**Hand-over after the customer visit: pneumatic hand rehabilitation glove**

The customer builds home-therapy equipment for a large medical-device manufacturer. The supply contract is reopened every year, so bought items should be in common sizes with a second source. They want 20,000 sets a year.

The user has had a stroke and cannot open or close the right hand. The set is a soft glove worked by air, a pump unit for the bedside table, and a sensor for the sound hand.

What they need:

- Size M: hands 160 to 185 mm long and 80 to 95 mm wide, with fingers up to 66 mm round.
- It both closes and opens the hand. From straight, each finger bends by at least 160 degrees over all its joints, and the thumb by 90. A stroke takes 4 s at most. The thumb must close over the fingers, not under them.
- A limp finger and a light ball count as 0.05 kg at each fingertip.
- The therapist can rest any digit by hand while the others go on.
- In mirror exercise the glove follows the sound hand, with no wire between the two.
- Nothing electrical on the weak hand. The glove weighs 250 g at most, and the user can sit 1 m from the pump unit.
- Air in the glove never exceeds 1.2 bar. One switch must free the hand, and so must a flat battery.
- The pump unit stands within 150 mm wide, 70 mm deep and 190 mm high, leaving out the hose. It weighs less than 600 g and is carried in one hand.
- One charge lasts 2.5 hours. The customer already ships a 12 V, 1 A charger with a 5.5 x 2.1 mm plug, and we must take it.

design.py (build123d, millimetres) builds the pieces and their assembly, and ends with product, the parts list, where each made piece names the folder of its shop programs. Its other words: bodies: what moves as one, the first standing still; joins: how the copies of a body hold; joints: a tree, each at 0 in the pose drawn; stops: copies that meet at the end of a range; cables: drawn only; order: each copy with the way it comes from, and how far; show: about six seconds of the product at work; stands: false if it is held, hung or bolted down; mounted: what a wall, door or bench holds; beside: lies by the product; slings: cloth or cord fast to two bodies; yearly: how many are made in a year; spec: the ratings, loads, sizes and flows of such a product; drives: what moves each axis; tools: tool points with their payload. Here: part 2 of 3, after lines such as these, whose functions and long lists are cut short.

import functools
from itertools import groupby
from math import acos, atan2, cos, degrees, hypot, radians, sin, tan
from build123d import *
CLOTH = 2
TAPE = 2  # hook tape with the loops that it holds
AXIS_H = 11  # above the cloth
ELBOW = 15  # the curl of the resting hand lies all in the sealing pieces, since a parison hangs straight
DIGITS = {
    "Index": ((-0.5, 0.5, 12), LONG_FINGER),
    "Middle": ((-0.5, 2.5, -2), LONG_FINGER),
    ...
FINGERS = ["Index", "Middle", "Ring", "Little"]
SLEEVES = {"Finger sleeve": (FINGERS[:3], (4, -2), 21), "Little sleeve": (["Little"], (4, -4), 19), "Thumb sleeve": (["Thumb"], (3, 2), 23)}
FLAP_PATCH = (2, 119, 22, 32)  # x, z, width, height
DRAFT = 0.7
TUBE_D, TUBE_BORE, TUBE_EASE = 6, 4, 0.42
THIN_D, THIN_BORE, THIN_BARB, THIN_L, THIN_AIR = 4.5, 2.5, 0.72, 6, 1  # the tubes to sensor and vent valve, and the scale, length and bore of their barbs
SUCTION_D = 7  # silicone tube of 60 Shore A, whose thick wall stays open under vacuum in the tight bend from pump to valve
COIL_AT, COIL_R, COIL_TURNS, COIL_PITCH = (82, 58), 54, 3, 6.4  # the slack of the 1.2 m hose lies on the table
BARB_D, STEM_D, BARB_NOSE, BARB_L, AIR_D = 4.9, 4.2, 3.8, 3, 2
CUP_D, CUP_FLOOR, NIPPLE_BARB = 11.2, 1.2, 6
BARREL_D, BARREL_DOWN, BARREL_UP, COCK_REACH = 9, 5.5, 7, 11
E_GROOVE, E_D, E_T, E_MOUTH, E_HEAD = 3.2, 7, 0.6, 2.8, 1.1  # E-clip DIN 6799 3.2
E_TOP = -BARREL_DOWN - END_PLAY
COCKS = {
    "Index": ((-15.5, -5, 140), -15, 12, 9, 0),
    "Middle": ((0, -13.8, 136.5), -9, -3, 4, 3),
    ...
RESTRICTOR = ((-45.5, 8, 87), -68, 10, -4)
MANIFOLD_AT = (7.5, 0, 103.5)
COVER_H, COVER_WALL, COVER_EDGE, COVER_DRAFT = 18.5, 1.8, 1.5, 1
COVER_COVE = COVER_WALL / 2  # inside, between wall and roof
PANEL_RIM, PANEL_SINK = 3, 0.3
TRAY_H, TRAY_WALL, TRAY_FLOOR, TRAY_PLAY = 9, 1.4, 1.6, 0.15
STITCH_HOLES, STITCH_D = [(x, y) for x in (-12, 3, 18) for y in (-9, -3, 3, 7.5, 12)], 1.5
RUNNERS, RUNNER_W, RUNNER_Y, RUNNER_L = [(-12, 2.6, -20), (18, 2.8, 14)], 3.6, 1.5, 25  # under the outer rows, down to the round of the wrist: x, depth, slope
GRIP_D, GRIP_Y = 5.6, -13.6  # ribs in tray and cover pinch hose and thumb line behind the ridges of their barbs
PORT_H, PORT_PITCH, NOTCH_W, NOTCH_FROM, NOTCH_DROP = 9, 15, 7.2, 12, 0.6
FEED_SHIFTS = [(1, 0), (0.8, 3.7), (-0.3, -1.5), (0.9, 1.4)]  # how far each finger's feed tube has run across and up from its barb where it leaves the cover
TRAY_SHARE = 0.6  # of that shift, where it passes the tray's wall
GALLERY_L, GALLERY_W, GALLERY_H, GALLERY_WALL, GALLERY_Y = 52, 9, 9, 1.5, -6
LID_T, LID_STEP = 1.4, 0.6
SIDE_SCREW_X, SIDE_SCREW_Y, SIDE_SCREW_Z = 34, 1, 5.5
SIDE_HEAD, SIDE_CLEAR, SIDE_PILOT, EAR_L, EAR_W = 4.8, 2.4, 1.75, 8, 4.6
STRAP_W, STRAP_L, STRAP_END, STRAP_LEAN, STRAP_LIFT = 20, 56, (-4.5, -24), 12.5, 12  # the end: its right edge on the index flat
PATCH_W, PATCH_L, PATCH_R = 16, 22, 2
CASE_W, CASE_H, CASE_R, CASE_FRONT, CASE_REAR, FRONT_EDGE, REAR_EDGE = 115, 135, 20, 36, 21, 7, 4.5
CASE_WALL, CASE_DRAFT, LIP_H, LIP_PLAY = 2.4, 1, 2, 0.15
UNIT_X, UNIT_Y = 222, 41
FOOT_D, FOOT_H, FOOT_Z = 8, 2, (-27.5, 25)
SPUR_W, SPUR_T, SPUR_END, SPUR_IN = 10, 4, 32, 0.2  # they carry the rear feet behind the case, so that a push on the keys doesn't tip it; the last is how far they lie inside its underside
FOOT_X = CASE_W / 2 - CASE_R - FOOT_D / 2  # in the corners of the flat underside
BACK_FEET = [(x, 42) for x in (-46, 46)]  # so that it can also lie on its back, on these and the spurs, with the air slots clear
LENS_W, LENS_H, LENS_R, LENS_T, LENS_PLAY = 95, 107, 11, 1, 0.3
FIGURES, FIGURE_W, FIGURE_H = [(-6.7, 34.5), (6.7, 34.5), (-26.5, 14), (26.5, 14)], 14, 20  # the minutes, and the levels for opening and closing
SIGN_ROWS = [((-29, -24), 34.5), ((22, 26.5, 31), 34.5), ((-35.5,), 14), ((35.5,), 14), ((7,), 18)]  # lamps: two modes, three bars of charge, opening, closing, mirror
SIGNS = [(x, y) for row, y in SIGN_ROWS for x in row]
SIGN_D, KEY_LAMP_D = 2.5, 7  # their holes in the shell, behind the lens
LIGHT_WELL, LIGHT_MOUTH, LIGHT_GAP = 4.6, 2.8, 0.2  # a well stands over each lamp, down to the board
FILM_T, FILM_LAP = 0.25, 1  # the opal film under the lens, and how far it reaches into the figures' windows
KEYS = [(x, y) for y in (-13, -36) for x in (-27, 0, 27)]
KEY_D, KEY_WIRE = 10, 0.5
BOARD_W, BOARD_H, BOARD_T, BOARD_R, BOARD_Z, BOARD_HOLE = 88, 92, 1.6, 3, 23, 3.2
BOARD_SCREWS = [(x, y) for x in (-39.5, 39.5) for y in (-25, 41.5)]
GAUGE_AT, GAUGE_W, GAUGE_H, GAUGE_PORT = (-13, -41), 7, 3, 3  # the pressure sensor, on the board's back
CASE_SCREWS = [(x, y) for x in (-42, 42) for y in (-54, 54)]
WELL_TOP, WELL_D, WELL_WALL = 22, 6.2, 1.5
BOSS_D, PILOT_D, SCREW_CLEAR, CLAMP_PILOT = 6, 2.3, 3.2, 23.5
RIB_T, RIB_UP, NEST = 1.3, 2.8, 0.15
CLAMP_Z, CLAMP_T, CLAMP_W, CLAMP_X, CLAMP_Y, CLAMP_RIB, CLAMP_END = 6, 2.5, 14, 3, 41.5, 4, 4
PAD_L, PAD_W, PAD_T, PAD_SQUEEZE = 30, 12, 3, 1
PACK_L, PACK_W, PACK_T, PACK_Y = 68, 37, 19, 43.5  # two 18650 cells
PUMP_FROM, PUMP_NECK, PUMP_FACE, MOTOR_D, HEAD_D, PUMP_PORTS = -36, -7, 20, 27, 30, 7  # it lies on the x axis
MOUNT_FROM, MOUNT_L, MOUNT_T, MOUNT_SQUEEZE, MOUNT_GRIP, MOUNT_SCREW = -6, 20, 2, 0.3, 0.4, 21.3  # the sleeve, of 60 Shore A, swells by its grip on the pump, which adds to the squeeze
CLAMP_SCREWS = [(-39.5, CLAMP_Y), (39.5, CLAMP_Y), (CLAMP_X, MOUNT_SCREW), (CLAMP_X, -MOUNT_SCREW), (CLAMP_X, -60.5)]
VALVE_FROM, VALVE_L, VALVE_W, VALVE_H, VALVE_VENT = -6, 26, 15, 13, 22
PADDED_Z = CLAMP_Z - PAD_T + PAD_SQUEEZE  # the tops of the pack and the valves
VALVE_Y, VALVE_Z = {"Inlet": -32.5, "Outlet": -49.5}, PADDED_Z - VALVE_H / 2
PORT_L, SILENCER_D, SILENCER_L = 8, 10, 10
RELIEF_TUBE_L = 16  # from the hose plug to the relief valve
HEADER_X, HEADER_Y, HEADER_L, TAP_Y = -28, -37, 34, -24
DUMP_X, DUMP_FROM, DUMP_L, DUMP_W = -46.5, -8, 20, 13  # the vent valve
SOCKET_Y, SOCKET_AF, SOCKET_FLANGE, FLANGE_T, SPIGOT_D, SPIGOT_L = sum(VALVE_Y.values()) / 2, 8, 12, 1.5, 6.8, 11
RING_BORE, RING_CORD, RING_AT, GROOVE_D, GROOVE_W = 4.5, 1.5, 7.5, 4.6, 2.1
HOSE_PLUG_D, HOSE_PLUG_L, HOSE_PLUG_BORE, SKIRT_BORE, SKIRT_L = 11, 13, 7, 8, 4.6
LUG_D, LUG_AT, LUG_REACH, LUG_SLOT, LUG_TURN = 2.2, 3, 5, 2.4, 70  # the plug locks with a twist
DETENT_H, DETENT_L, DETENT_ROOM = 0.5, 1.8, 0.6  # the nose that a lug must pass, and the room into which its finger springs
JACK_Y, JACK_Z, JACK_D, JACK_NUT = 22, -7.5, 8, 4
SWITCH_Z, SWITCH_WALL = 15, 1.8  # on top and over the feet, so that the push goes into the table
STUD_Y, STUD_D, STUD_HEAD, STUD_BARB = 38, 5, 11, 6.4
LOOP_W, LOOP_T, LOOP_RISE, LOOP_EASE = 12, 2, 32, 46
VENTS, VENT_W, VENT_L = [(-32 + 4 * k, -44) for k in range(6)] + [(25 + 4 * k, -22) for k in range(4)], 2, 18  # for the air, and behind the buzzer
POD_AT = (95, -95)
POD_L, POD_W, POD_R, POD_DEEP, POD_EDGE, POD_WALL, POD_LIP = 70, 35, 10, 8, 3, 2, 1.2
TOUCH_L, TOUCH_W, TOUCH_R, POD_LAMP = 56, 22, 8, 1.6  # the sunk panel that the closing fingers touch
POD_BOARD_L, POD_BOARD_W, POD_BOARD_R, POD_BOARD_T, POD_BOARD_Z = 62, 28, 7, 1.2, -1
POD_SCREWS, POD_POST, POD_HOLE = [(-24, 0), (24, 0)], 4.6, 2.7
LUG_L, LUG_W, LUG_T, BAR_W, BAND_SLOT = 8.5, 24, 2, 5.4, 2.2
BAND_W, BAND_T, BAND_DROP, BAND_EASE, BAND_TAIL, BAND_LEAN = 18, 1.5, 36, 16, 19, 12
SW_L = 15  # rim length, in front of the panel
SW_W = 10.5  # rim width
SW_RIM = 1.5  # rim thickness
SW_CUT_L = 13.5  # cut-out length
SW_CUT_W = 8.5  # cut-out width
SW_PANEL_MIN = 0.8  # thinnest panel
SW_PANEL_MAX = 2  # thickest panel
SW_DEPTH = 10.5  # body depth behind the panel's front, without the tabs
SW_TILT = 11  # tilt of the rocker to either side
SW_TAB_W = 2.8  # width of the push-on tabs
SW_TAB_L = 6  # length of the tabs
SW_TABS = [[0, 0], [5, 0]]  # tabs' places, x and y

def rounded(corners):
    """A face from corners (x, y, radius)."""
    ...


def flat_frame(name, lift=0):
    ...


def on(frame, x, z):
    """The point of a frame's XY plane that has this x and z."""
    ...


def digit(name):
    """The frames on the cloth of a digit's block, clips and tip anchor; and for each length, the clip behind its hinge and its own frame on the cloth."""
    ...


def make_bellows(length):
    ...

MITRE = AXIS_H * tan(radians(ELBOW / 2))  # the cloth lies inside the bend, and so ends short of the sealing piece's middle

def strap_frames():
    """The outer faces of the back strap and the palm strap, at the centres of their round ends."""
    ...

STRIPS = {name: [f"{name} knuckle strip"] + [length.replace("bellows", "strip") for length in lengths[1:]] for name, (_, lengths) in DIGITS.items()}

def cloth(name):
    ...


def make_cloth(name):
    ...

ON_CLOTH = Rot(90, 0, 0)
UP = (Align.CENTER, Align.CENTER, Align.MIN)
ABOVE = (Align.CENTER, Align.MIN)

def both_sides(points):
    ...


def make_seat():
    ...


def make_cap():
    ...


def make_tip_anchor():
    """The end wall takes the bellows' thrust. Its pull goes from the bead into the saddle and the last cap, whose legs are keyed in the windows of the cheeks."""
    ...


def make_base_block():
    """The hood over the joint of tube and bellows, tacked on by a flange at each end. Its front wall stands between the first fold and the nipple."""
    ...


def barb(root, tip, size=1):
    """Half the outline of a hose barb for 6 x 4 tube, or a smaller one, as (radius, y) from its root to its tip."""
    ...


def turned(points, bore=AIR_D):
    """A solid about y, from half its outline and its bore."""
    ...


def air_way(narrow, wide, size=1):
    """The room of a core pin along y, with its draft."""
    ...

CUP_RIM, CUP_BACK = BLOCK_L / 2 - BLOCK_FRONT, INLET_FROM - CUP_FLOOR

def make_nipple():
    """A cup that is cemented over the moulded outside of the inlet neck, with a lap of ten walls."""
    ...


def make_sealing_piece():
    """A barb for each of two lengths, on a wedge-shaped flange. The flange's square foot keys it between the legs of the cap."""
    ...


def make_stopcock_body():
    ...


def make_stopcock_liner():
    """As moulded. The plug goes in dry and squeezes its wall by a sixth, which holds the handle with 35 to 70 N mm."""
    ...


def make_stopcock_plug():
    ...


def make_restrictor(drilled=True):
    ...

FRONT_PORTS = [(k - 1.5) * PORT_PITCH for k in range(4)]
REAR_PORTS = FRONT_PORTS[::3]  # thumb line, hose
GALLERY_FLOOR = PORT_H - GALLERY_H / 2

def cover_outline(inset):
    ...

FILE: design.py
def notches(height, mouth, share=1):
    """The ways of the six tubes through a wall, round about that height and open toward the mouth. The front ones follow their tubes by that share of the shift."""
    front = [(x + share * across, height + share * up) for x, (across, up) in zip(FRONT_PORTS, FEED_SHIFTS)]
    with BuildPart() as ways:
        for centres, way in ((front, -1), ([(x, height) for x in REAR_PORTS], 1)):
            with BuildSketch(Plane.XZ.offset(way * NOTCH_FROM)):
                for x, z in centres:
                    with Locations((x, z)):
                        Circle(NOTCH_W / 2)
                        Polygon(*both_sides([(NOTCH_W / 2 + abs(mouth - z) * tan(radians(3)), mouth - z), (NOTCH_W / 2, 0)])[:: 1 if mouth < z else -1], align=None)
            extrude(amount=way * NOTCH_FROM)
    return ways.part


def hose_grips(base):
    """Two ribs from a floor or roof to the middle of the rear tubes, each with half of the grip."""
    with BuildPart() as ribs:
        with BuildSketch(Plane.XY.offset(base)):
            with Locations(*[(x, GRIP_Y) for x in REAR_PORTS]):
                Rectangle(GRIP_D + 2 * RIB_T + 0.4, RIB_T + 0.2)
        extrude(amount=PORT_H - base + (NEST if base > PORT_H else -NEST), taper=0.5)
        with Locations(*[(x, GRIP_Y, PORT_H) for x in REAR_PORTS]):
            Cylinder(GRIP_D / 2, 2 * RIB_T, rotation=(90, 0, 0), mode=Mode.SUBTRACT)
    return ribs.part


def end_screws():
    """Where the heads of the two screws bear, their z pointing out."""
    return [Pos(way * SIDE_SCREW_X, SIDE_SCREW_Y, SIDE_SCREW_Z) * Rot(0, way * 90, 0) for way in (-1, 1)]


def make_manifold_cover():
    roof, rib = COVER_H - COVER_WALL - PANEL_SINK, GALLERY_FLOOR + GALLERY_H + LID_T + NEST
    with BuildPart() as cover:
        extrude(cover_outline(0), amount=COVER_H, dir=(0, 0, 1), taper=COVER_DRAFT)
        fillet(cover.faces().sort_by(Axis.Z)[-1].edges(), COVER_EDGE)
        with BuildPart(mode=Mode.SUBTRACT) as hollow:
            extrude(cover_outline(COVER_WALL), amount=roof, dir=(0, 0, 1), taper=COVER_DRAFT)
            fillet(hollow.faces().sort_by(Axis.Z)[-1].edges(), COVER_COVE)
        extrude(Pos(0, 0, COVER_H) * cover_outline(PANEL_RIM), amount=PANEL_SINK, dir=(0, 0, -1), mode=Mode.SUBTRACT)
        with Locations(*[(x, GALLERY_Y, rib) for x in (-PORT_PITCH, PORT_PITCH)]):
            Box(RIB_T, GALLERY_W, roof - rib + 0.5, align=UP)
        add(notches(PORT_H, 0), mode=Mode.SUBTRACT)
        add(hose_grips(roof + 0.5))
        with Locations(*end_screws()):
            Cylinder(SIDE_HEAD / 2, 3, align=UP, mode=Mode.SUBTRACT)
            Cylinder(SIDE_CLEAR / 2, 6, mode=Mode.SUBTRACT)
    return cover.part


def make_manifold_tray():
    inset = COVER_WALL + TRAY_PLAY
    with BuildPart() as tray:
        extrude(cover_outline(inset), amount=TRAY_H, dir=(0, 0, 1), taper=COVER_DRAFT)
        with BuildSketch(Plane.XY.offset(TRAY_H)):
            add(cover_outline(inset + TRAY_WALL))
            with Locations(*[(way * SIDE_SCREW_X, SIDE_SCREW_Y) for way in (-1, 1)]):
                SlotOverall(2 * EAR_L, EAR_W, mode=Mode.SUBTRACT)
        extrude(amount=TRAY_FLOOR - TRAY_H, taper=DRAFT, mode=Mode.SUBTRACT)
        with BuildPart():
            with BuildSketch(Plane.XY.offset(TRAY_FLOOR)):
                with Locations((-PORT_PITCH, GALLERY_Y), (PORT_PITCH, GALLERY_Y)):
                    Rectangle(RIB_T, GALLERY_W + 5)
                with Locations(*[(way * GALLERY_L / 2, GALLERY_Y) for way in (-1, 1)]):
                    Rectangle(5, RIB_T)
            extrude(amount=GALLERY_FLOOR - TRAY_FLOOR + 2, taper=DRAFT)
            with Locations((0, GALLERY_Y, GALLERY_FLOOR)):
                Box(GALLERY_L + 2 * NEST, GALLERY_W + 2 * NEST, GALLERY_H, align=UP, mode=Mode.SUBTRACT)
        add(notches(PORT_H - NOTCH_DROP, COVER_H, TRAY_SHARE), mode=Mode.SUBTRACT)
        add(hose_grips(TRAY_FLOOR - 0.5))
        for x, depth, slope in RUNNERS:
            with BuildPart():
                with BuildSketch(Pos(x, RUNNER_Y)):
                    SlotOverall(RUNNER_L, RUNNER_W, rotation=90)
                extrude(amount=-2 * depth, taper=DRAFT)
                split(bisect_by=Plane(Pos(x, 0, -depth) * Rot(0, slope, 0)))
        with Locations(*[(x, y, TRAY_FLOOR) for x, y in STITCH_HOLES]):
            Cone(STITCH_D / 2, STITCH_D / 2 - 0.1, TRAY_H, rotation=(180, 0, 0), align=UP, mode=Mode.SUBTRACT)
        with Locations(*end_screws()):
            Cylinder(SIDE_PILOT / 2, 2 * (EAR_L + 1), mode=Mode.SUBTRACT)
    return tray.part


def port_frames():
    """The roots of the distributor's barbs, their y pointing out: four to the fingers, one to the thumb, one for the hose."""
    return [Pos(x, GALLERY_W / 2) for x in FRONT_PORTS] + [Pos(x, -GALLERY_W / 2) * Rot(0, 0, 180) for x in REAR_PORTS]


def header_ports():
    """The air header's barbs: to the two valves, the air port, the vent valve and the pressure sensor."""
    at = lambda y, way: Pos(HEADER_Y - y, way * GALLERY_W / 2) * Rot(0, 0, 90 - 90 * way)
    return [at(VALVE_Y["Inlet"], 1), at(VALVE_Y["Outlet"], 1), at(SOCKET_Y, -1), at(VALVE_Y["Inlet"], -1), at(TAP_Y, -1)]


# Each gallery: its length, and its barbs as (root, length, size)
GALLERIES = {"Distributor": (GALLERY_L, [(f, PORT_L, 1) for f in port_frames()]),
             "Air header": (HEADER_L, [(f, PORT_L, 1) for f in header_ports()[:3]] + [(f, THIN_L, THIN_BARB) for f in header_ports()[3:]])}


def make_gallery(name):
    length, ports = GALLERIES[name]
    with BuildPart() as comb:
        for way in (1, -1):
            with BuildSketch():
                RectangleRounded(length, GALLERY_W, 2)
            extrude(amount=way * GALLERY_H / 2, taper=DRAFT)
        add([f * turned(barb(-0.5, reach, size), 0) for f, reach, size in ports])
        with BuildSketch(Plane.XY.offset(GALLERY_H / 2)):
            RectangleRounded(length - 2 * GALLERY_WALL, GALLERY_W - 2 * GALLERY_WALL, 1)
        extrude(amount=GALLERY_WALL - GALLERY_H, taper=DRAFT, mode=Mode.SUBTRACT)
        add([f * air_way(-2 * GALLERY_WALL, reach, size) for f, reach, size in ports], mode=Mode.SUBTRACT)
    return comb.part


def make_gallery_lid(name):
    length, _ = GALLERIES[name]
    with BuildPart() as lid:
        with BuildSketch():
            RectangleRounded(length - 0.1, GALLERY_W - 0.1, 2)
        extrude(amount=LID_T, taper=DRAFT)
        with BuildSketch():
            RectangleRounded(length - 2 * (GALLERY_WALL + NEST), GALLERY_W - 2 * (GALLERY_WALL + NEST), 1)
        extrude(amount=-LID_STEP, taper=10)
    return lid.part


# ---- Pump unit
FLOOR, ROOF, LENS_SEAT = CASE_WALL - CASE_REAR, CASE_FRONT - CASE_WALL, CASE_FRONT - LENS_T - FILM_T
SIDE = CASE_W / 2


def cup(inset, depth, edge):
    """A shell's outside or room, from the seam toward +z."""
    with BuildPart() as body:
        with BuildSketch():
            RectangleRounded(CASE_W - 2 * inset, CASE_H - 2 * inset, CASE_R - inset)
        extrude(amount=depth - inset, taper=CASE_DRAFT)
        fillet(body.faces().sort_by(Axis.Z)[-1].edges(), edge - inset)
    return body.part


def seam_holes(lip):
    """The holes that the shells form between them; with lip, the room above them where the lip is left out."""
    with BuildPart() as holes:
        for way, y in ((-1, STUD_Y), (1, STUD_Y), (-1, SOCKET_Y)):
            with BuildSketch(Plane.YZ.offset(way * SIDE)):
                with Locations((y, 0)):
                    hole = Circle(STUD_D / 2 + NEST) if y == STUD_Y else RegularPolygon(SOCKET_AF / 2 + NEST, 6, major_radius=False)
                    if lip:
                        Rectangle(hole.bounding_box().size.X + 2, 2 * LIP_H, align=ABOVE)
            extrude(amount=CASE_WALL + 1, both=True)
    return holes.part


SWITCH_SEAT = Pos(0, CASE_H / 2 - SWITCH_Z * tan(radians(CASE_DRAFT)) - CASE_WALL + SWITCH_WALL, SWITCH_Z) * Rot(-90, 0, 0)


def switch_room():
    """The power switch's cut-out, in a recess that thins the wall for its snaps."""
    with BuildPart() as cut_out:
        with Locations(SWITCH_SEAT):
            Box(SW_CUT_L, SW_CUT_W, 2 * CASE_WALL)
        with BuildSketch(SWITCH_SEAT):
            RectangleRounded(SW_L + 1, SW_W + 1, 1.5)
        extrude(amount=CASE_R)
    return cut_out.part


def jack_hole():
    return along_x(JACK_D + 2 * NEST, SIDE - CASE_WALL - 1, SIDE + 1, JACK_Y, JACK_Z)


def post(base, top, pilot, boss=BOSS_D, bore=PILOT_D):
    """A screw boss between two heights, with a pilot hole from its top that deep."""
    way, slope = (1 if top > base else -1), tan(radians(0.5))
    corners = [(0, base), (boss / 2 + slope * abs(top - base), base), (boss / 2, top), (bore / 2 + 0.4, top), (bore / 2, top - way * 0.5), (bore / 2 - slope * pilot, top - way * pilot), (0, top - way * pilot)]
    return Solid.revolve(Face(Wire.make_polygon([(r, 0, z) for r, z in corners])), 360, Axis.Z)


def well(wall):
    """The outside (with its wall) or the room of a case screw's well."""
    top, foot = WELL_TOP - (0 if wall else CASE_WALL), FLOOR - 0.5 if wall else -CASE_REAR
    return Solid.make_cone(WELL_D / 2 + wall + (top - foot) * tan(radians(DRAFT)), WELL_D / 2 + wall, top - foot, Plane.XY.offset(foot))


def make_front_shell():
    mouth = BOARD_Z + BOARD_T + LIGHT_GAP
    with BuildPart() as shell:
        add(cup(0, CASE_FRONT, FRONT_EDGE))
        add(cup(CASE_WALL, CASE_FRONT, FRONT_EDGE), mode=Mode.SUBTRACT)
        with BuildSketch():
            RectangleRounded(CASE_W - CASE_WALL + LIP_PLAY, CASE_H - CASE_WALL + LIP_PLAY, CASE_R - (CASE_WALL - LIP_PLAY) / 2)
        extrude(amount=LIP_H + 0.2, taper=CASE_DRAFT, mode=Mode.SUBTRACT)
        with BuildSketch(Plane.XY.offset(CASE_FRONT)):
            RectangleRounded(LENS_W + 2 * LENS_PLAY, LENS_H + 2 * LENS_PLAY, LENS_R + LENS_PLAY)
        extrude(amount=LENS_SEAT - CASE_FRONT, mode=Mode.SUBTRACT)
        with BuildSketch(Plane.XY.offset(CASE_FRONT)):
            with Locations(*FIGURES):
                Rectangle(FIGURE_W, FIGURE_H)
            with Locations(*KEYS):
                Circle(KEY_LAMP_D / 2)
        extrude(amount=-CASE_WALL, mode=Mode.SUBTRACT)
        with BuildSketch(Plane.XY.offset(mouth)):
            for row, y in SIGN_ROWS:
                with Locations(((row[0] + row[-1]) / 2, y)):
                    RectangleRounded(row[-1] - row[0] + LIGHT_WELL, LIGHT_WELL, 2)
        extrude(amount=LENS_SEAT - mouth, taper=-DRAFT)
        with Locations(*[(x, y, mouth) for x, y in SIGNS]):
            Cone(LIGHT_MOUTH / 2, SIGN_D / 2, LENS_SEAT - mouth, align=UP, mode=Mode.SUBTRACT)
        with Locations(*CASE_SCREWS):
            add(post(ROOF + 0.5, WELL_TOP, ROOF - WELL_TOP))
        with Locations(*BOARD_SCREWS):
            add(post(ROOF + 0.5, BOARD_Z + BOARD_T, ROOF - BOARD_Z - BOARD_T))
        add([seam_holes(False), switch_room()], mode=Mode.SUBTRACT)
    return shell.part


def nest(ribs, top, pocket):
    """Ribs on the rear shell's floor, as (x, y, length in x, length in y), notched for what lies on them."""
    with BuildPart() as cradle:
        for x, y, wide, long in ribs:
            with BuildSketch(Plane.XY.offset(FLOOR - 0.5)):
                with Locations((x, y)):
                    Rectangle(wide, long)
            extrude(amount=top - FLOOR + 0.5, taper=0.5)
        if pocket:
            add(pocket, mode=Mode.SUBTRACT)
        add(cup(CASE_WALL / 2, CASE_REAR, REAR_EDGE).mirror(Plane.XY), mode=Mode.INTERSECT)
    return cradle.part


def room(x0, x1, y, width, z):
    return Solid.make_box(x1 - x0 + 2 * NEST, width + 2 * NEST, CASE_REAR, Plane((x0 - NEST, y - width / 2 - NEST, z)))


def along_x(diameter, x0, x1, y=0, z=0):
    return Solid.make_cylinder(diameter / 2, x1 - x0, Plane((x0, y, z), z_dir=(1, 0, 0)))

def make_rear_shell():
    pack, valve, mount = PADDED_Z - PACK_T, PADDED_Z - VALVE_H, HEAD_D + 2 * MOUNT_T
    with BuildPart() as shell:
        add(cup(0, CASE_REAR, REAR_EDGE).mirror(Plane.XY))
        with BuildSketch():
            with Locations(*[(x, SPUR_IN - CASE_H / 2) for x in (-FOOT_X, FOOT_X)]):
                Rectangle(SPUR_W, SPUR_T, align=ABOVE)
        extrude(amount=-SPUR_END, taper=CASE_DRAFT)
        with BuildSketch():
            RectangleRounded(CASE_W - CASE_WALL - LIP_PLAY, CASE_H - CASE_WALL - LIP_PLAY, CASE_R - (CASE_WALL + LIP_PLAY) / 2)
        extrude(amount=LIP_H, taper=CASE_DRAFT)
        with BuildSketch():
            RectangleRounded(CASE_W - 2 * CASE_WALL, CASE_H - 2 * CASE_WALL, CASE_R - CASE_WALL)
        extrude(amount=LIP_H, mode=Mode.SUBTRACT)
        add(cup(CASE_WALL, CASE_REAR, REAR_EDGE).mirror(Plane.XY), mode=Mode.SUBTRACT)
        add(nest([(x, PACK_Y, RIB_T, PACK_W + 8) for x in (-22, 22)] + [(0, y, PACK_L + 7, RIB_T) for y in (CLAMP_Y - 9, CLAMP_Y)], pack + PACK_T / 2, room(-PACK_L / 2, PACK_L / 2, PACK_Y, PACK_W, pack)))
        add(nest([(MOUNT_FROM + x, 0, RIB_T, 22) for x in (3, MOUNT_L - 3)] + [(MOUNT_FROM + MOUNT_L / 2, 0, MOUNT_L + 6, RIB_T)], RIB_UP / 2 - mount / 2, along_x(mount, MOUNT_FROM - NEST, MOUNT_FROM + MOUNT_L + NEST)))
        add(nest([(VALVE_FROM + x, SOCKET_Y, RIB_T + 0.2, 2 * VALVE_W + 9) for x in (3, VALVE_L - 4)] + [(VALVE_FROM + VALVE_L / 2, y, VALVE_L + 6, RIB_T + 0.2) for y in VALVE_Y.values()], valve + RIB_UP,
                 [room(VALVE_FROM, VALVE_FROM + VALVE_L, y, VALVE_W, valve) for y in VALVE_Y.values()]))
        add(nest([(CLAMP_X, CLAMP_SCREWS[-1][1] - BOSS_D / 2 - 1, RIB_T + 0.3, BOSS_D - 2)], -0.5, []))
        with Locations(*CLAMP_SCREWS):
            add(post(FLOOR - 0.5, CLAMP_Z, CLAMP_PILOT))
        with Locations(*CASE_SCREWS):
            add(well(WELL_WALL))
            add(well(0), mode=Mode.SUBTRACT)
            Cylinder(SCREW_CLEAR / 2, WELL_TOP, align=UP, mode=Mode.SUBTRACT)
        with BuildSketch(Plane.XY.offset(FLOOR)):
            with Locations(*VENTS):
                SlotOverall(VENT_L, VENT_W, rotation=90)
        extrude(amount=-CASE_WALL, mode=Mode.SUBTRACT)
        add([seam_holes(True), jack_hole()], mode=Mode.SUBTRACT)
    return shell.part


def make_clamp_plate():
    """A ribbed bar over the pack, a strap over the pump's sleeve, and a bar over both valves."""
    inner, half, wing = HEAD_D + 2 * MOUNT_T - 2 * MOUNT_SQUEEZE, CLAMP_W / 2, CLAMP_SCREWS[1][0]
    end, tip = CLAMP_SCREWS[-1][1] - CLAMP_END, wing + CLAMP_END
    with BuildPart() as clamp:
        with BuildSketch(Plane.XY.offset(CLAMP_Z)):
            add(rounded([(CLAMP_X - half, end, 4), (CLAMP_X + half, end, 4), (CLAMP_X + half, CLAMP_Y - half, 8), (tip, CLAMP_Y - half, 4), (tip, CLAMP_Y + half, 4),
                         (-tip, CLAMP_Y + half, 4), (-tip, CLAMP_Y - half, 4), (CLAMP_X - half, CLAMP_Y - half, 8)]))
            with Locations(*CLAMP_SCREWS):
                Circle(SCREW_CLEAR / 2, mode=Mode.SUBTRACT)
        extrude(amount=CLAMP_T)
        with BuildSketch(Plane.XY.offset(CLAMP_Z + CLAMP_T)):
            with Locations(*[(0, CLAMP_Y + way * (half - 2)) for way in (-1, 1)]):
                Rectangle(2 * wing, RIB_T + 0.2)
        extrude(amount=CLAMP_RIB, taper=CASE_DRAFT)
        with BuildPart():
            add(along_x(inner + 2 * CLAMP_T, CLAMP_X - CLAMP_W, CLAMP_X + CLAMP_W))
            with BuildSketch(Plane.XY.offset(CLAMP_Z + CLAMP_T)):
                with Locations((CLAMP_X, 0)):
                    Rectangle(CLAMP_W, 2 * inner)
            extrude(amount=inner, taper=CASE_DRAFT, mode=Mode.INTERSECT)
        add(along_x(inner, CLAMP_X - CLAMP_W, CLAMP_X + CLAMP_W), mode=Mode.SUBTRACT)
    return clamp.part


def make_foam_pad():
    """Self-adhesive; squeezed by a third."""
    with BuildPart() as pad:
        with BuildSketch():
            RectangleRounded(PAD_L, PAD_W, 2)
        extrude(amount=PAD_T)
    return pad.part


def make_lens():
    with BuildPart() as lens:
        with BuildSketch():
            RectangleRounded(LENS_W, LENS_H, LENS_R)
        extrude(amount=LENS_T)
    return lens.part


def make_diffuser():
    """Opal film, adhesive on both sides. Each lamp lights a spot of it, which shows from any side; the figures are seen through windows."""
    with BuildPart() as film:
        with BuildSketch():
            RectangleRounded(LENS_W, LENS_H, LENS_R)
            with BuildSketch(mode=Mode.SUBTRACT):
                with Locations(*FIGURES):
                    Rectangle(FIGURE_W, FIGURE_H)
                offset(amount=-FILM_LAP)
        extrude(amount=FILM_T)
    return film.part


def make_control_board():
    with BuildPart() as board:
        with BuildSketch():
            RectangleRounded(BOARD_W, BOARD_H, BOARD_R)
            with Locations(*BOARD_SCREWS):
                Circle(BOARD_HOLE / 2, mode=Mode.SUBTRACT)
        extrude(amount=BOARD_T)
    return board.part


def make_pump_sleeve():
    with BuildPart() as sleeve:
        with BuildSketch():
            Circle(HEAD_D / 2 + MOUNT_T)
            Circle((HEAD_D - MOUNT_GRIP) / 2, mode=Mode.SUBTRACT)
        extrude(amount=MOUNT_L)
    return sleeve.part


def make_loop_stud():
    """y = 0 is the case's outer face."""
    inside = -CASE_WALL - NEST
    with BuildPart() as stud:
        add(turned([(STUD_D / 2 - 0.3, inside - 2), (STUD_BARB / 2, inside - 0.8), (STUD_BARB / 2, inside), (STUD_D / 2, inside), (STUD_D / 2, LOOP_T), (STUD_HEAD / 2, LOOP_T + 0.1), (STUD_HEAD / 2, LOOP_T + 1.2), (STUD_HEAD / 2 - 1.5, LOOP_T + 2), (1, LOOP_T + 2.2)], 0))
        add(turned([(AIR_D / 2, inside - 2), (AIR_D / 2, LOOP_T)], 0), mode=Mode.SUBTRACT)
    return stud.part


def make_air_port():
    """y = 0 is the case's outer face; a hexagon in the wall takes the twist of the plug."""
    inside, ring = -CASE_WALL - NEST, FLANGE_T + RING_AT
    with BuildPart() as socket:
        add(turned([*barb(inside - FLANGE_T, inside - FLANGE_T - PORT_L + 1)[::-1], (SOCKET_FLANGE / 2, inside - FLANGE_T), (SOCKET_FLANGE / 2, inside), (SPIGOT_D / 2, inside), (SPIGOT_D / 2, 0), (SOCKET_FLANGE / 2, 0), (SOCKET_FLANGE / 2, FLANGE_T),
                    (SPIGOT_D / 2, FLANGE_T), (SPIGOT_D / 2, ring - GROOVE_W / 2), (GROOVE_D / 2, ring - GROOVE_W / 2), (GROOVE_D / 2, ring + GROOVE_W / 2), (SPIGOT_D / 2, ring + GROOVE_W / 2),
                    (SPIGOT_D / 2, FLANGE_T + SPIGOT_L - 0.6), (SPIGOT_D / 2 - 0.6, FLANGE_T + SPIGOT_L)], 0))
        with BuildSketch(Plane.XZ):
            RegularPolygon(SOCKET_AF / 2, 6, major_radius=False)
        extrude(amount=-inside)
        add([air_way(0, FLANGE_T + SPIGOT_L), air_way(0, inside - FLANGE_T - PORT_L + 1)], mode=Mode.SUBTRACT)
        for way in (1, -1):
            with BuildSketch(Plane.XY.offset(way * SPIGOT_D / 4)):
                with Locations((0, FLANGE_T + LUG_AT)):
                    Circle(LUG_D / 2)
            extrude(amount=way * (LUG_REACH - SPIGOT_D / 4))
    return socket.part


def plug_bore():
    """A skirt that clears the O-ring, a lead-in, and the bore in which it seals."""
    return turned([(SKIRT_BORE / 2 + 0.1, -20), (SKIRT_BORE / 2 + 0.1, 0), (SKIRT_BORE / 2, SKIRT_L), (HOSE_PLUG_BORE / 2 + 0.03, SKIRT_L + 1.4), (HOSE_PLUG_BORE / 2 - 0.03, SPIGOT_L + 0.3)], 0)


def make_hose_plug():
    """y = 0 is its mouth. Two slots take the lugs of the air port; the rail of each is a spring finger, whose nose locks the lug in with some 50 N mm for the pair."""
    grips, lean = [(HOSE_PLUG_D / 2 - 0.5 * (k % 2), 5 + k * 1.4) for k in range(5)], radians(LUG_TURN / 2)
    far, tip = LUG_REACH * sin(lean) + LUG_SLOT / 2 * cos(lean), LUG_SLOT / 2 * cos(lean) - SPIGOT_D / 2 * sin(lean)
    rail, back = LUG_AT - LUG_SLOT / 2, LUG_AT + LUG_SLOT / 2
    finger = [(far, 0, 0), (tip, DETENT_ROOM, 0.3), (tip, rail, 0), (tip + DETENT_L / 3, rail + DETENT_H, 0.4), (tip + 2 * DETENT_L / 3, rail + DETENT_H, 0.4), (tip + DETENT_L, rail, 0), (far, rail, 0.4)]
    with BuildPart() as plug:
        add(turned([(HOSE_PLUG_D / 2, 0), *grips, (HOSE_PLUG_D / 2, HOSE_PLUG_L - 1), (HOSE_PLUG_D / 2 - 1.5, HOSE_PLUG_L), *barb(HOSE_PLUG_L, HOSE_PLUG_L + PORT_L)]))
        add(plug_bore(), mode=Mode.SUBTRACT)
        for turn in (0, 180):
            with BuildSketch(Plane(Rot(0, turn, 0))):
                add(rounded([(-far, -1, 0), (far, -1, 0), *finger, (far, back, 0.4), (-far, back, 0.4)]))
            extrude(amount=HOSE_PLUG_D, mode=Mode.SUBTRACT)
    return plug.part


# ---- Palm sensor
POD_ROOF, POD_BOARD_TOP = POD_DEEP - POD_WALL, POD_BOARD_Z + POD_BOARD_T
POD_SEAT = POD_BOARD_Z - 1.6  # where the heads of its screws bear


def pod_outline(inset):
    return RectangleRounded(POD_L - 2 * inset, POD_W - 2 * inset, POD_R - inset)


def pod_cup(inset):
    """A half's outside or room, from the seam toward +z."""
    with BuildPart() as body:
        with BuildSketch():
            pod_outline(inset)
        extrude(amount=POD_DEEP - inset, taper=CASE_DRAFT)
        fillet(body.faces().sort_by(Axis.Z)[-1].edges(), POD_EDGE - inset)
    return body.part


def pod_well(wall):
    top, foot = (POD_BOARD_Z, -POD_ROOF - 0.5) if wall else (POD_SEAT, -POD_DEEP)
    return Solid.make_cone(SIDE_HEAD / 2 + wall + 0.1, SIDE_HEAD / 2 + wall, top - foot, Plane.XY.offset(foot))


def make_sensor_cover():
    with BuildPart() as cover:
        add(pod_cup(0))
        add(pod_cup(POD_WALL), mode=Mode.SUBTRACT)
        with BuildSketch():
            pod_outline((POD_WALL - LIP_PLAY) / 2)
        extrude(amount=POD_LIP + 0.2, taper=CASE_DRAFT, mode=Mode.SUBTRACT)
        with BuildSketch(Plane.XY.offset(POD_DEEP)):
            RectangleRounded(TOUCH_L, TOUCH_W, TOUCH_R)
        extrude(amount=-PANEL_SINK, mode=Mode.SUBTRACT)
        Cylinder(POD_LAMP / 2, POD_DEEP, align=UP, mode=Mode.SUBTRACT)
        with Locations(*POD_SCREWS):
            add(post(POD_ROOF + 0.5, POD_BOARD_TOP, POD_ROOF - POD_BOARD_TOP, POD_POST, SIDE_PILOT))
    return cover.part


def make_sensor_base():
    with BuildPart() as base:
        add(pod_cup(0).mirror(Plane.XY))
        with BuildSketch():
            RectangleRounded(POD_L + 2 * LUG_L, LUG_W, 2)
            with Locations(*[(way * (POD_L / 2 + LUG_L - BAR_W - BAND_SLOT / 2), 0) for way in (-1, 1)]):
                RectangleRounded(BAND_SLOT, BAND_W + 1, 0.8, mode=Mode.SUBTRACT)
        extrude(amount=-LUG_T)
        with BuildSketch():
            pod_outline((POD_WALL + LIP_PLAY) / 2)
            with BuildSketch(mode=Mode.SUBTRACT):
                pod_outline(POD_WALL)
        extrude(amount=POD_LIP)
        add(pod_cup(POD_WALL).mirror(Plane.XY), mode=Mode.SUBTRACT)
        with Locations(*POD_SCREWS):
            add(pod_well(RIB_T))
            add(pod_well(0), mode=Mode.SUBTRACT)
            Cylinder(SIDE_CLEAR / 2, POD_DEEP, mode=Mode.SUBTRACT)
    return base.part


def make_sensor_board():
    with BuildPart() as board:
        with BuildSketch():
            RectangleRounded(POD_BOARD_L, POD_BOARD_W, POD_BOARD_R)
            with Locations(*POD_SCREWS):
                Circle(POD_HOLE / 2, mode=Mode.SUBTRACT)
        extrude(amount=POD_BOARD_T)
    return board.part


# ---- Bought parts
def make_pump():
    with BuildPart() as pump:
        add([along_x(MOTOR_D, PUMP_FROM, PUMP_NECK), along_x(HEAD_D, PUMP_NECK, PUMP_FACE), along_x(9, PUMP_FROM - 2, PUMP_FROM)])
        fillet(pump.edges().filter_by(GeomType.CIRCLE).filter_by(lambda e: e.radius > 10 and abs(e.arc_center.X - PUMP_NECK) > 1), 1)
        with Locations(*[(PUMP_FROM - 1.5, y, 0) for y in (-10, 10)]):
            Box(3, 0.5, 2.5)
        with Locations(*[Pos(PUMP_FACE, y) * Rot(0, 0, -90) for y in (-PUMP_PORTS, PUMP_PORTS)]):
            add(turned(barb(0, PORT_L)))
    return pump.part


def valve_ports():
    """Common, glove and room."""
    return [Pos(VALVE_L, 0) * Rot(0, 0, -90), Pos(0, 0, -VALVE_Z) * Rot(0, 0, 90), Pos(VALVE_VENT, 0, VALVE_H / 2) * Rot(90, 0, 0)]


def make_valve():
    with BuildPart() as valve:
        Box(VALVE_L, VALVE_W, VALVE_H, align=(Align.MIN, Align.CENTER, Align.CENTER))
        with BuildPart(mode=Mode.SUBTRACT):
            with Locations((1.5, 0, 0)):
                Box(15, VALVE_W, VALVE_H - 2, align=(Align.MIN, Align.CENTER, Align.CENTER))
            add(along_x(VALVE_H - 1, 0, VALVE_L), mode=Mode.SUBTRACT)
        with Locations(*valve_ports()):
            add(turned(barb(0, PORT_L)))
    return valve.part


def make_relief_valve():
    with BuildPart() as valve:
        add(turned([*barb(-4, -COCK_REACH)[::-1], (4, -4), (4, 4), *barb(4, COCK_REACH)]))
        with Locations((0, 0, 2)):
            Cylinder(3.8, 9, align=UP)
        with Locations((0, 0, 9)):
            Cylinder(5, 5, align=UP)
    return valve.part


def make_vent_valve():
    """y = 0 is the root of its barb; it breathes through its coil end."""
    with BuildPart() as valve:
        Box(DUMP_W, DUMP_L, DUMP_W, align=(Align.CENTER, Align.MIN, Align.CENTER))
        add(turned(barb(0, -THIN_L, THIN_BARB), THIN_AIR))
    return valve.part


def make_pressure_sensor():
    with BuildPart() as sensor:
        Box(GAUGE_W, GAUGE_W, GAUGE_H, align=UP)
        Cylinder(GAUGE_PORT / 2, GAUGE_H + THIN_L, align=UP)
        with Locations((0, 0, GAUGE_H)):
            Cylinder(0.5, THIN_L, align=UP, mode=Mode.SUBTRACT)
    return sensor.part


def make_silencer():
    with BuildPart() as silencer:
        Cylinder(SILENCER_D / 2, SILENCER_L, align=UP)
        Cylinder(STEM_D / 2 - 0.05, PORT_L - 1, align=UP, mode=Mode.SUBTRACT)
    return silencer.part


def make_battery_pack():
    with BuildPart() as pack:
        with BuildSketch(Plane.YZ):
            RectangleRounded(PACK_W, PACK_T, 6)
        extrude(amount=PACK_L / 2, both=True)
    return pack.part


def make_key_spring(length):
    with BuildPart() as spring:
        with BuildSketch():
            Circle(KEY_D / 2)
            Circle(KEY_D / 2 - KEY_WIRE, mode=Mode.SUBTRACT)
        extrude(amount=length)
    return spring.part


def make_screw(d, length):
    head, high = 1.9 * d, 0.83 * d
    with BuildPart() as screw:
        with BuildSketch(Plane.XZ):
            Polygon((0, -length), (0.1 * d, -length), (d / 2, 0.8 * d - length), (d / 2, 0), (head / 2, 0), (head / 2, 0.58 * high), (head / 3, high), (0, high), align=None)
        revolve(axis=Axis.Z)
        with Locations((0, 0, high)):
            Box(d, 0.2 * d, high, mode=Mode.SUBTRACT)
            Box(0.2 * d, d, high, mode=Mode.SUBTRACT)
    return screw.part


def make_o_ring():
    with BuildPart() as ring:
        Torus((RING_BORE + RING_CORD) / 2, RING_CORD / 2)
    return ring.part


def make_foot():
    with BuildPart() as foot:
        with Locations((0, 0, -FOOT_H)):
            Cone(0.42 * FOOT_D, FOOT_D / 2, FOOT_H, align=UP)
    return foot.part


def make_charging_jack():
    """DC socket 5.5 x 2.1."""
    with BuildPart() as jack:
        with BuildSketch(Plane.XZ):
            Polygon((0, -13), (3.25, -13), (3.25, -8), (JACK_D / 2, -8), (JACK_D / 2, 0), (5, 0), (5, 2), (2.9, 2), (2.9, -7.5), (1, -7.5), (1, 0.5), (0, 0.5), align=None)
        revolve(axis=Axis.Z)
    return jack.part


def make_jack_nut():
    with BuildPart() as nut:
        with BuildSketch():
            RegularPolygon(6.5, 6, major_radius=False)
            Circle(JACK_D / 2, mode=Mode.SUBTRACT)
        extrude(amount=JACK_NUT)
    return nut.part


def make_e_clip():
    with BuildPart() as clip:
        with BuildSketch():
            Circle(E_D / 2)
            Circle(E_GROOVE / 2, mode=Mode.SUBTRACT)
            Rectangle(E_D, E_MOUTH, align=(Align.MIN, Align.CENTER), mode=Mode.SUBTRACT)
            with PolarLocations(E_GROOVE / 2, 2, 115, 260):
                Circle(1, mode=Mode.SUBTRACT)
        extrude(amount=E_T)
    return clip.part


def make_sw_housing():
    with BuildPart() as housing:
        with Locations((0, 0, SW_RIM / 2)):
            Box(SW_L, SW_W, SW_RIM)
        fillet(housing.edges().filter_by(Axis.Z), 1)
        chamfer(housing.faces().sort_by(Axis.Z)[-1].edges(), 0.5)
        with Locations((0, 0, -SW_DEPTH / 2)):
            Box(SW_CUT_L - 0.3, SW_CUT_W - 0.3, SW_DEPTH)
        with BuildSketch(Plane.XZ):  # snap wedges at both ends; their slopes take every panel thickness
            end = SW_CUT_L / 2 - 0.2
            Polygon((end, -SW_PANEL_MIN), (end + 0.75, -SW_PANEL_MAX - 0.4), (end, -SW_DEPTH * 0.65), align=None)
            mirror(about=Plane.YZ)
        extrude(amount=SW_CUT_W * 0.22, both=True)
        with Locations((0, 0, -2.5 - SW_L / 10)):  # well for the rocker
            Box(SW_CUT_L - 2.3, SW_CUT_W - 1.7, SW_L, align=(Align.CENTER, Align.CENTER, Align.MIN), mode=Mode.SUBTRACT)
        with Locations(Location((0, 0, SW_RIM / 2), (90, 0, 0))):
            Cylinder(0.65, SW_CUT_W - 0.8, mode=Mode.SUBTRACT)  # the rocker's pivots snap in here
        with Locations(*[(x, y, -SW_DEPTH - SW_TAB_L / 2) for x, y in SW_TABS]):
            Box(0.8, SW_TAB_W, SW_TAB_L)
        with Locations(*[Location((x, y, -SW_DEPTH - SW_TAB_L * 0.6), (0, 90, 0)) for x, y in SW_TABS]):
            Cylinder(SW_TAB_W / 7, 2, mode=Mode.SUBTRACT)
    return housing.part


def make_sw_rocker():
    r, slope = SW_CUT_L / 2 - 1.3, tan(radians(SW_TILT))
    top = SW_RIM / 2 + 0.3  # height of the V's bottom above the pivot
    with BuildPart() as level:
        with BuildSketch(Plane.XZ):
            Circle(r)
            Polygon((0, top), (r, top + r * slope), (r, -2), (-r, -2), (-r, top + r * slope), align=None, mode=Mode.INTERSECT)
        extrude(amount=SW_CUT_W / 2 - 1, both=True)
        with Locations(Location((0, 0, 0), (90, 0, 0))):
            Cylinder(0.6, SW_CUT_W - 0.9)
        with BuildSketch(Plane(Location((0.55 * r, 0, top + 0.55 * r * slope), (0, -SW_TILT, 0)))):
            Rectangle(r * 0.4, 0.6)  # I: on
        extrude(amount=-0.2, mode=Mode.SUBTRACT)
        with BuildSketch(Plane(Location((-0.55 * r, 0, top + 0.55 * r * slope), (0, SW_TILT, 0)))):
            Circle(r * 0.2)  # O: off
            Circle(r * 0.2 - 0.5, mode=Mode.SUBTRACT)
        extrude(amount=-0.2, mode=Mode.SUBTRACT)
    with BuildPart() as rocker:
        with Locations(Location((0, 0, SW_RIM / 2), (0, -SW_TILT, 0))):
            add(level.part)
    return rocker.part


# ---- Where things stand
def cock_frame(at, roll, lean, swing, *_):
    return Pos(at) * Rot(90 - lean, 0, 0) * Rot(0, 0, swing) * Rot(0, roll, 0)


def in_wall(way, y):
    """On the unit's left or right face, at the seam, with y pointing out."""
    return UNIT * Pos(way * SIDE, y) * Rot(0, 0, -way * 90)


BACK = Rot(0, 0, 180)
Z_OUT = Rot(-90, 0, 0)
MANIFOLD = Pos(MANIFOLD_AT) * Rot(90, 0, 0)
GALLERY = MANIFOLD * Pos(0, GALLERY_Y, PORT_H)
COCK = {name: cock_frame(*row) for name, row in COCKS.items()}
CHOKE = cock_frame(*RESTRICTOR)
AXIS = {name: [f * Pos(0, 0, AXIS_H) for f in digit(name)[0]] for name in DIGITS}
FOOT_RISE = [abs(z) * tan(radians(CASE_DRAFT)) + inset for z, inset in zip(FOOT_Z, (SPUR_IN, 0))]
UNIT = Pos(UNIT_X, UNIT_Y, 0) * Rot(90 + degrees(atan2(FOOT_RISE[1] - FOOT_RISE[0], FOOT_Z[1] - FOOT_Z[0])), 0, 0) * Pos(0, CASE_H / 2 + FOOT_H - FOOT_RISE[0] + FOOT_D / 2 * sin(radians(CASE_DRAFT)), -FOOT_Z[0])
FEET = [UNIT * Pos(x, rise - CASE_H / 2, z) * Rot(-90 - CASE_DRAFT * z / abs(z), 0, 0) for z, rise in zip(FOOT_Z, FOOT_RISE) for x in (-FOOT_X, FOOT_X)]
FEET += [UNIT * Pos(x, y, -CASE_REAR) for x, y in BACK_FEET]
VALVE = {name: UNIT * Pos(VALVE_FROM, y, VALVE_Z) for name, y in VALVE_Y.items()}
HEADER = UNIT * Pos(HEADER_X, HEADER_Y) * Rot(0, 0, -90)
DUMP = UNIT * Pos(DUMP_X, DUMP_FROM, FLOOR + PAD_T + DUMP_W / 2)
DUMP_PAD = UNIT * Pos(DUMP_X, DUMP_FROM + DUMP_L / 2, FLOOR) * Rot(0, 0, 90)
SOCKET = in_wall(-1, SOCKET_Y)
HOSE_PLUG = SOCKET * Pos(0, FLANGE_T) * Rot(0, -LUG_TURN / 2, 0)
RELIEF = HOSE_PLUG * Pos(0, HOSE_PLUG_L + RELIEF_TUBE_L + 4)  # on the glove's side of the valves
SWITCH = UNIT * SWITCH_SEAT
JACK = UNIT * Pos(SIDE + JACK_Z * tan(radians(CASE_DRAFT)), JACK_Y, JACK_Z) * Rot(0, 90 + CASE_DRAFT, 0) * Rot(0, 0, 90)
PADS = [UNIT * Pos(x, y, CLAMP_Z - PAD_T) * Rot(0, 0, turn) for x, y, turn in ((-PACK_L / 4, CLAMP_Y, 0), (PACK_L / 4, CLAMP_Y, 0), (CLAMP_X, SOCKET_Y, 90))]
BOARD = UNIT * Pos(0, 0, BOARD_Z)
GAUGE = BOARD * Pos(GAUGE_AT) * Rot(180, 0, 0)
POD = Pos(*POD_AT, POD_W / 2) * Rot(90, 0, 0)
PALM_FLAT = flat_frame("palm", TAPE)

# Each tube: the root of the barb at either end, its y pointing along the tube, with the length that stays straight and the pull of its bend, as a share of the span
gallery_ports = [GALLERY * f for f in port_frames()]
cock_port = lambda frame, way: frame * Pos(0, way * (BARREL_D / 2 + 0.5)) * Rot(0, 0, 90 - way * 90)
nipple_port = lambda name: AXIS[name][0] * Pos(0, CUP_BACK) * BACK
pump_port = lambda way: UNIT * Pos(PUMP_FACE, way * PUMP_PORTS) * Rot(0, 0, -90)
header_port = lambda k: HEADER * header_ports()[k]
TUBES = {f"{name} feed tube": ((gallery_ports[k], PORT_L, TUBE_EASE), (cock_port(COCK[name], -1), 6, TUBE_EASE)) for k, name in enumerate(FINGERS)}
TUBES |= {f"{name} tube": ((cock_port(COCK[name], 1), 6, TUBE_EASE), (nipple_port(name), NIPPLE_BARB, TUBE_EASE)) for name in DIGITS}
TUBES |= {
    "Thumb loop": ((gallery_ports[4], 11, 0.68), (cock_port(CHOKE, -1), 6, 0.52)),
    "Thumb feed tube": ((cock_port(CHOKE, 1), 6, TUBE_EASE), (cock_port(COCK["Thumb"], -1), 6, TUBE_EASE)),
    "Hose": ((gallery_ports[5], 32, TUBE_EASE), (RELIEF * Pos(0, 4), 8, TUBE_EASE)),
    "Suction tube": ((pump_port(-1), PORT_L, 0.68), (VALVE["Inlet"] * valve_ports()[0], PORT_L, 0.68)),
    "Pressure tube": ((pump_port(1), PORT_L, 0.5), (VALVE["Outlet"] * valve_ports()[0], PORT_L, 0.5)),
    "Relief tube": ((HOSE_PLUG * Pos(0, HOSE_PLUG_L), PORT_L, 0), (RELIEF * Pos(0, -4) * BACK, 7, 0)),
    "Inlet branch": ((VALVE["Inlet"] * valve_ports()[1], PORT_L, 0), (header_port(0), PORT_L, 0)),
    "Outlet branch": ((VALVE["Outlet"] * valve_ports()[1], PORT_L, 0), (header_port(1), PORT_L, 0)),
    "Socket tube": ((header_port(2), PORT_L, 0), (SOCKET * Pos(0, -CASE_WALL - NEST - FLANGE_T) * BACK, 7, 0)),
    "Vent tube": ((header_port(3), THIN_L, 0.55), (DUMP * BACK, THIN_L, 0.3)),
    "Sensor tube": ((header_port(4), THIN_L, TUBE_EASE), (GAUGE * Pos(0, 0, GAUGE_H) * Rot(90, 0, 0), THIN_L, TUBE_EASE)),
}
SILICONE = dict.fromkeys(("Vent tube", "Sensor tube"), (THIN_D, THIN_BORE, 0.013)) | {"Suction tube": (SUCTION_D, TUBE_BORE, 0.03)}
# The sensor tube's slack, in the pump unit: the points that it passes
SENSOR_LOOP = [(-49, -29, 9), (-39, -45, 19), (-27, -57, 19), (-18, -50, 6)]


def curve(a, way, b, far_way, pull=TUBE_EASE, far_pull=TUBE_EASE):
    span = (b - a).length
    return Edge.make_bezier(a, a + way.normalized() * pull * span, b - far_way.normalized() * far_pull * span, b)


def winding(points):
    """The points between the first and the last, each with the way of a smooth line through them all."""
    return [(at, after - before) for before, at, after in zip(points, points[1:], points[2:])]


@functools.cache
def tube_path(name):
    """In the frame of its first barb."""
    (home, straight, pull), (far, far_straight, far_pull) = TUBES[name]
    far = home.inverse() * far
    a, b, out, way = Vector(0, straight, 0), (far * Pos(0, far_straight)).position, Vector(0, 1, 0), -Plane(far).y_dir
    if not pull:
        return [Edge.make_line((0, 0, 0), far.position)]
    if name == "Hose":
        turn = Edge.make_helix(COIL_PITCH, COIL_PITCH / 2, COIL_R)
        coil = [home.inverse() * Pos(*COIL_AT, TUBE_D / 2 + k * COIL_PITCH / 2) * Rot(0, 0, 180 * k - 90) * turn for k in range(2 * COIL_TURNS)]
        middle = [curve(a, out, coil[0] @ 0, coil[0] % 0), *coil, curve(coil[-1] @ 1, coil[-1] % 1, b, way)]
    elif name == "Sensor tube":
        stops = [(a, out), *winding([a, *[(home.inverse() * UNIT * Pos(at)).position for at in SENSOR_LOOP], b]), (b, way)]
        middle = [curve(*this, *following) for this, following in zip(stops, stops[1:])]
    else:
        middle = [curve(a, out, b, way, pull, far_pull)]
    return [Edge.make_line((0, 0, 0), a), *middle, Edge.make_line(b, far.position)]


def tube_stock(name):
    """Outside, bore and grams a mm."""
    return SILICONE.get(name, (TUBE_D, TUBE_BORE, 0.019))


def make_tube(name):
    outside, bore, _ = tube_stock(name)
    with BuildPart() as tube:
        with BuildSketch(Plane.XZ):
            Circle(outside / 2)
            Circle(bore / 2, mode=Mode.SUBTRACT)
        sweep(path=Wire(tube_path(name)), is_frenet=name in ("Suction tube", "Pressure tube"))
    return tube.part


def sewn(name):
    return cloth(name)[0].home * make_cloth(name)


def piped(name):
    return TUBES[name][0][0] * make_tube(name)


def laid(length):
    piece = make_bellows(length)
    return [place * Pos(0, 0, AXIS_H) * piece for name in DIGITS for kind, (_, place) in zip(DIGITS[name][1], digit(name)[1]) if kind == length]


def spread_out(strip):
    piece = make_cloth(strip)
    return [place * piece for name in DIGITS for kind, (_, place) in zip(STRIPS[name], digit(name)[1]) if kind == strip]


def hung(sleeve):
    piece = make_cloth(sleeve)
    return [digit(name)[0][-1] * cloth(sleeve)[0].home * piece for name in SLEEVES[sleeve][0]]


def patch_frames():
    """The hook patch under the wrap's flap, and those under the two straps."""
    flap = Pos(on(PALM_FLAT, *FLAP_PATCH[:2]) - PALM_FLAT.position) * PALM_FLAT
    return flap, [f * Pos(0, PATCH_L / 2 - STRAP_W / 4, -CLOTH) for f in strap_frames()]


CAPS = [(name, k) for name in DIGITS for k in range(1, len(AXIS[name]))]
SEATS = [(name, k) for name, k in CAPS if k < len(AXIS[name]) - 1]

ELBOWS = [(name, k) for name in DIGITS for k, _ in digit(name)[1][1:]]
CROSS_SEAMS = [place * Pos(0, MITRE) * Rot(ELBOW / 2, 0, 0) for name in DIGITS for _, place in digit(name)[1][1:]]
STRAPS = ["Back strap-1", "Palm strap-1"]
VENT = {name: VALVE[name] * valve_ports()[2] * Pos(0, 1) * Z_OUT for name in VALVE}

if __name__ == "__main__":
    seat, cap, anchor, block, nipple = make_seat(), make_cap(), make_tip_anchor(), make_base_block(), make_nipple()
    cock_body, liner, plug, e_clip = make_stopcock_body(), make_stopcock_liner(), make_stopcock_plug(), make_e_clip()
    sealing_piece, seam_tape, patch, pad = make_sealing_piece(), make_cloth("Seam tape"), make_cloth("Strap patch"), make_foam_pad()
    valve, silencer, stud, foot, key_spring = make_valve(), make_silencer(), make_loop_stud(), make_foot(), make_key_spring(ROOF - BOARD_Z - BOARD_T)
    cover_screw, case_screw = make_screw(2.2, 8), make_screw(2.9, 9.5)
    assembly = Compound(children=[
        sewn("Wrist wrap"),  # Wrist wrap-1
        sewn("Thumb tab"),  # Thumb tab-1
        sewn("Thumb web"),  # Thumb web-1
        sewn("Back strap"),  # Back strap-1
        sewn("Palm strap"),  # Palm strap-1
        sewn("Index knuckle strip"),  # Index knuckle strip-1
        sewn("Middle knuckle strip"),  # Middle knuckle strip-1
        sewn("Ring knuckle strip"),  # Ring knuckle strip-1
        sewn("Little knuckle strip"),  # Little knuckle strip-1
        sewn("Thumb knuckle strip"),  # Thumb knuckle strip-1
        *spread_out("Middle strip"),  # Middle strip
        *spread_out("Tip strip"),  # Tip strip
        *spread_out("Little tip strip"),  # Little tip strip
        *[f * cloth("Seam tape")[0].home * seam_tape for f in CROSS_SEAMS],  # Seam tape
        *hung("Finger sleeve"),  # Finger sleeve
        *hung("Little sleeve"),  # Little sleeve
        *hung("Thumb sleeve"),  # Thumb sleeve
        *[f * patch for f in patch_frames()[1]],  # Strap patch
        patch_frames()[0] * make_cloth("Flap patch"),  # Flap patch-1
        *laid("Knuckle bellows"),  # Knuckle bellows
        *laid("Thumb knuckle bellows"),  # Thumb knuckle bellows
        *laid("Middle bellows"),  # Middle bellows
        *laid("Tip bellows"),  # Tip bellows
        *laid("Little tip bellows"),  # Little tip bellows
        *[AXIS[name][k] * sealing_piece for name, k in ELBOWS],  # Sealing piece
        *[digit(name)[0][k] * ON_CLOTH * seat for name, k in SEATS],  # Seat
        *[digit(name)[0][k] * ON_CLOTH * cap for name, k in CAPS],  # Cap
        *[digit(name)[0][-1] * ON_CLOTH * anchor for name in DIGITS],  # Tip anchor
        *[digit(name)[0][0] * ON_CLOTH * block for name in DIGITS],  # Base block
        *[AXIS[name][0] * nipple for name in DIGITS],  # Nipple
        *[COCK[name] * cock_body for name in DIGITS],  # Stopcock body
        *[COCK[name] * liner for name in DIGITS],  # Stopcock liner
        *[COCK[name] * Rot(0, 0, COCKS[name][-1]) * plug for name in DIGITS],  # Stopcock plug
        *[COCK[name] * Pos(0, 0, E_TOP - E_T) * e_clip for name in DIGITS],  # E-clip
        CHOKE * make_restrictor(),  # Restrictor-1
        MANIFOLD * make_manifold_tray(),  # Manifold tray-1
        MANIFOLD * make_manifold_cover(),  # Manifold cover-1
        *[MANIFOLD * f * cover_screw for f in end_screws()],  # Cover screw
        GALLERY * make_gallery("Distributor"),  # Distributor-1
        GALLERY * Pos(0, 0, GALLERY_H / 2) * make_gallery_lid("Distributor"),  # Distributor lid-1
        piped("Index feed tube"),  # Index feed tube-1
        piped("Middle feed tube"),  # Middle feed tube-1
        piped("Ring feed tube"),  # Ring feed tube-1
        piped("Little feed tube"),  # Little feed tube-1
        piped("Index tube"),  # Index tube-1
        piped("Middle tube"),  # Middle tube-1
        piped("Ring tube"),  # Ring tube-1
        piped("Little tube"),  # Little tube-1
        piped("Thumb tube"),  # Thumb tube-1
        piped("Thumb loop"),  # Thumb loop-1
        piped("Thumb feed tube"),  # Thumb feed tube-1
        piped("Hose"),  # Hose-1
        piped("Suction tube"),  # Suction tube-1
        piped("Pressure tube"),  # Pressure tube-1
        piped("Relief tube"),  # Relief tube-1
        piped("Inlet branch"),  # Inlet branch-1
        piped("Outlet branch"),  # Outlet branch-1
        piped("Socket tube"),  # Socket tube-1
        piped("Vent tube"),  # Vent tube-1
        piped("Sensor tube"),  # Sensor tube-1
        HOSE_PLUG * make_hose_plug(),  # Hose plug-1
        SOCKET * make_air_port(),  # Air port-1
        SOCKET * Pos(0, FLANGE_T + RING_AT) * Z_OUT * make_o_ring(),  # O-ring-1
        UNIT * make_rear_shell(),  # Rear shell-1
        UNIT * make_front_shell(),  # Front shell-1
        UNIT * Pos(0, 0, LENS_SEAT) * make_diffuser(),  # Diffuser-1
        UNIT * Pos(0, 0, CASE_FRONT - LENS_T) * make_lens(),  # Lens-1
        BOARD * make_control_board(),  # Control board-1
        *[BOARD * Pos(x, y, BOARD_T) * key_spring for x, y in KEYS],  # Key spring
        *[BOARD * Pos(x, y) * Rot(180, 0, 0) * case_screw for x, y in BOARD_SCREWS],  # Board screw
        UNIT * make_pump(),  # Pump-1
        UNIT * Pos(MOUNT_FROM, 0) * Rot(0, 90, 0) * make_pump_sleeve(),  # Pump sleeve-1
        VALVE["Inlet"] * valve,  # Inlet valve-1
        VALVE["Outlet"] * valve,  # Outlet valve-1
        *[f * silencer for f in VENT.values()],  # Silencer
        RELIEF * make_relief_valve(),  # Relief valve-1
        HEADER * make_gallery("Air header"),  # Air header-1
        HEADER * Pos(0, 0, GALLERY_H / 2) * make_gallery_lid("Air header"),  # Air header lid-1
        DUMP * make_vent_valve(),  # Vent valve-1
        GAUGE * make_pressure_sensor(),  # Pressure sensor-1
        UNIT * Pos(0, PACK_Y, PADDED_Z - PACK_T / 2) * make_battery_pack(),  # Battery pack-1
        UNIT * make_clamp_plate(),  # Clamp plate-1
        *[f * pad for f in (*PADS, DUMP_PAD)],  # Foam pad
        *[UNIT * Pos(x, y, CLAMP_Z + CLAMP_T) * case_screw for x, y in CLAMP_SCREWS],  # Clamp screw
        *[UNIT * Pos(x, y, WELL_TOP - CASE_WALL) * Rot(180, 0, 0) * case_screw for x, y in CASE_SCREWS],  # Case screw
        SWITCH * make_sw_housing(),  # Power switch-1
        SWITCH * make_sw_rocker(),  # Rocker-1
        JACK * make_charging_jack(),  # Charging jack-1
        JACK * Pos(0, 0, -CASE_WALL - JACK_NUT) * make_jack_nut(),  # Jack nut-1
        *[in_wall(way, STUD_Y) * stud for way in (-1, 1)],  # Loop stud
        UNIT * sewn("Carrying loop"),  # Carrying loop-1
        *[f * foot for f in FEET],  # Foot
        POD * make_sensor_base(),  # Sensor base-1
        POD * make_sensor_cover(),  # Sensor cover-1
        POD * Pos(0, 0, POD_BOARD_Z) * make_sensor_board(),  # Sensor board-1
        POD * Pos(0, 0, POD_BOARD_TOP) * make_key_spring(POD_ROOF - POD_BOARD_TOP),  # Sensor spring-1
        *[POD * Pos(x, y, POD_SEAT) * Rot(180, 0, 0) * cover_screw for x, y in POD_SCREWS],  # Sensor screw
        POD * sewn("Sensor strap"),  # Sensor strap-1
    ])


def xyz(frame, *offset):
    return [round(v, 3) for v in (frame * Pos(*offset) if offset else frame).position]


def toward(frame, *way):
    return [round(v, 4) for v in ((frame * Pos(*way)).position - frame.position).normalized()]


def put(copies, frame, way=(0, 0, 1), travel=40):
    return {"put": copies if isinstance(copies, list) else [copies], "from": toward(frame, *way), "travel": travel}


def made(name, material, finish, **more):
    return {name: {"folder": name.lower().replace(" ", "_"), "material": material, "finish": finish, **more}}


def bought(name, what, material, finish, grams, **more):
    return {name: {"bought": what, "material": material, "finish": finish, "grams": grams, **more}}


def numbered(name, items):
    return [f"{name}-{k}" for k in range(1, len(items) + 1)]


def copy_of(kind, name):
    """A digit's own copy of a length, strip or sleeve."""
    owners = SLEEVES[kind][0] if kind in SLEEVES else [other for other in DIGITS if kind in DIGITS[other][1] + STRIPS[other]]
    return f"{kind}-{owners.index(name) + 1}"


def clip_copies(name, k):
    """Seat or tip anchor, and cap."""
    return f"Seat-{SEATS.index((name, k)) + 1}" if (name, k) in SEATS else f"Tip anchor-{list(DIGITS).index(name) + 1}", f"Cap-{CAPS.index((name, k)) + 1}"
